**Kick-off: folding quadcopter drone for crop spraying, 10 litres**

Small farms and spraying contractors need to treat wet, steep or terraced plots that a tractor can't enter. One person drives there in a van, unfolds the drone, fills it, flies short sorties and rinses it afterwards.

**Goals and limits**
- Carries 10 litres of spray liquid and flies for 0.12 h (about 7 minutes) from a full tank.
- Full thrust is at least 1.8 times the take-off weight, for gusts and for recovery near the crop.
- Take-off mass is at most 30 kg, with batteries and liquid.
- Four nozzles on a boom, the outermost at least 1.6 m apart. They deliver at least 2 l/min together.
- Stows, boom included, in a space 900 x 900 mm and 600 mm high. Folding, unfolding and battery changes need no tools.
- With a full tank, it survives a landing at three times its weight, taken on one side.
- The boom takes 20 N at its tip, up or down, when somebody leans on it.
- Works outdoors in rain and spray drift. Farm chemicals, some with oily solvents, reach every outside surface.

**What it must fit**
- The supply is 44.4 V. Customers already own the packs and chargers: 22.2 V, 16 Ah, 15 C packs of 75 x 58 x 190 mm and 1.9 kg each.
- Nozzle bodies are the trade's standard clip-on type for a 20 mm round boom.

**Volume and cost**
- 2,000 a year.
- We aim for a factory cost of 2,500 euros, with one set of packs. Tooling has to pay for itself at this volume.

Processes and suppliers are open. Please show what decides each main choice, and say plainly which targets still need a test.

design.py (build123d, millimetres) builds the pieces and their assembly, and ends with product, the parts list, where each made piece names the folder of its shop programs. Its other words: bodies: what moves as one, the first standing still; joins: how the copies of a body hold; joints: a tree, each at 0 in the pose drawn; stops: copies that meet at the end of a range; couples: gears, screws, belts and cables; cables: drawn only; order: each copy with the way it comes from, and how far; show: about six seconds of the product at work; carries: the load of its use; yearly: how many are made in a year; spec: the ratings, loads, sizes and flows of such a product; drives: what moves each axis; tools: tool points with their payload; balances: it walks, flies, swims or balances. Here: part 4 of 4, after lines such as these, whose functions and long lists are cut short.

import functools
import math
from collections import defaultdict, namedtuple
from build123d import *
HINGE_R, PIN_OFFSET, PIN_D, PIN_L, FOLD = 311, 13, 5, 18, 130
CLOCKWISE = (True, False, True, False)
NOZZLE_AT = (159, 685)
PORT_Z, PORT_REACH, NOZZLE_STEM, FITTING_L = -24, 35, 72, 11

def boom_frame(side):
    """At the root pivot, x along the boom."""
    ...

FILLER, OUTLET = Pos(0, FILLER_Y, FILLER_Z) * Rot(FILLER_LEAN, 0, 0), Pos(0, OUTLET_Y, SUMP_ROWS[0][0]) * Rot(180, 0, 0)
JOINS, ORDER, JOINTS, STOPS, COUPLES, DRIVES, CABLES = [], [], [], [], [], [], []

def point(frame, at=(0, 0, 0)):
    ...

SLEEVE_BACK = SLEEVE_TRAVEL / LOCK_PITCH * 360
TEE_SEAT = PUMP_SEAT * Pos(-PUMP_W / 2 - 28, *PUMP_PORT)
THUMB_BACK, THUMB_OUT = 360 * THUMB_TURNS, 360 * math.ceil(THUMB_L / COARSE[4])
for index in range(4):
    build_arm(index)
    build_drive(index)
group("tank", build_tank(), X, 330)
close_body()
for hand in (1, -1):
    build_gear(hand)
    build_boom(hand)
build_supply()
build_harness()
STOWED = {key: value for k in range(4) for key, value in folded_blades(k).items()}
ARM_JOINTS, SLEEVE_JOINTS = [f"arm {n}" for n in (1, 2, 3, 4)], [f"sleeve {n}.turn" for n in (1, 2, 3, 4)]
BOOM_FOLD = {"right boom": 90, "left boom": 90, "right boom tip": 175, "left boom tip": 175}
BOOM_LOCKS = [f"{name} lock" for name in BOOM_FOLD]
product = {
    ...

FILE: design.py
    # 44.4 V rail: two 6-cell packs in series, 70 A in hover and 219 A at most (the packs give 240), by 6 AWG leads and 250 A couplings, side by side on the right, to the distribution board; the charge leads hang free.
    #   Each motor: its 80 A controller, by two 12 AWG leads from an XT60 socket (54 A at most), three phase leads, and a signal lead from the flight controller.
    #   Pump: its own controller, 2 A by two leads from a fused XT30 socket, and a signal lead. Power module: 0.5 A from the other fused XT30 socket.
    # 5 V rail: power module, 3 A, to the flight controller, and from there by one cable each to receiver, antenna, status lamp and flow meter.
    # There are no brakes, encoders or wired stop button: the pilot disarms by radio and parts the coupling between the packs.
    # The motors' path has no fuse, since one that blew would drop the craft; each controller limits its own current.
    # The packs' link still lacks the slow fuse that it needs against a short.
    "cables": CABLES,
    "order": ORDER,
    "show": [
        {"move": {**STOWED, **dict.fromkeys(SLEEVE_JOINTS, SLEEVE_BACK), **dict.fromkeys(BOOM_LOCKS, THUMB_BACK)}, "seconds": 1},
        {"move": {**dict.fromkeys(ARM_JOINTS, FOLD), **BOOM_FOLD}, "seconds": 1.2},
        {"move": dict.fromkeys([*ARM_JOINTS, *BOOM_FOLD], 0), "seconds": 1.2},
        {"move": dict.fromkeys([*STOWED, *SLEEVE_JOINTS, *BOOM_LOCKS], 0), "seconds": 1},
        {"move": {**{f"rotor {k + 1}": -1800 if clockwise else 1800 for k, clockwise in enumerate(CLOCKWISE)}, "pump": 1800}, "seconds": 3, "steady": True}],
    "carries": [{"on": ["Tank-1"], "newtons": 100}],
    # The mass is an estimate: 24.8 kg at take-off, less 10 litres.
    "spec": {"grams": 14800, "volts": 44.4, "watts": 3100, "run_hours": 0.12, "use": "outdoor, wet", "rpm": 2650,
             # The tank and the suction side stand at the air's pressure; only what lies after the pump carries 3.5 bar
             "flows": [{"of": "water", "bar": 3.5, "in": point(OUTLET, (0, 0, 5)), "out": point(TEE_SEAT, (-20, 0, 0)), "bore": 4},
                       {"of": "water", "bar": 3.5, "in": point(boom_frame(1), (NOZZLE_AT[1] - PORT_REACH - 4, 0, PORT_Z)), "out": point(boom_frame(1), (NOZZLE_AT[1], 0, -NOZZLE_STEM - 14)), "bore": 3}]}}
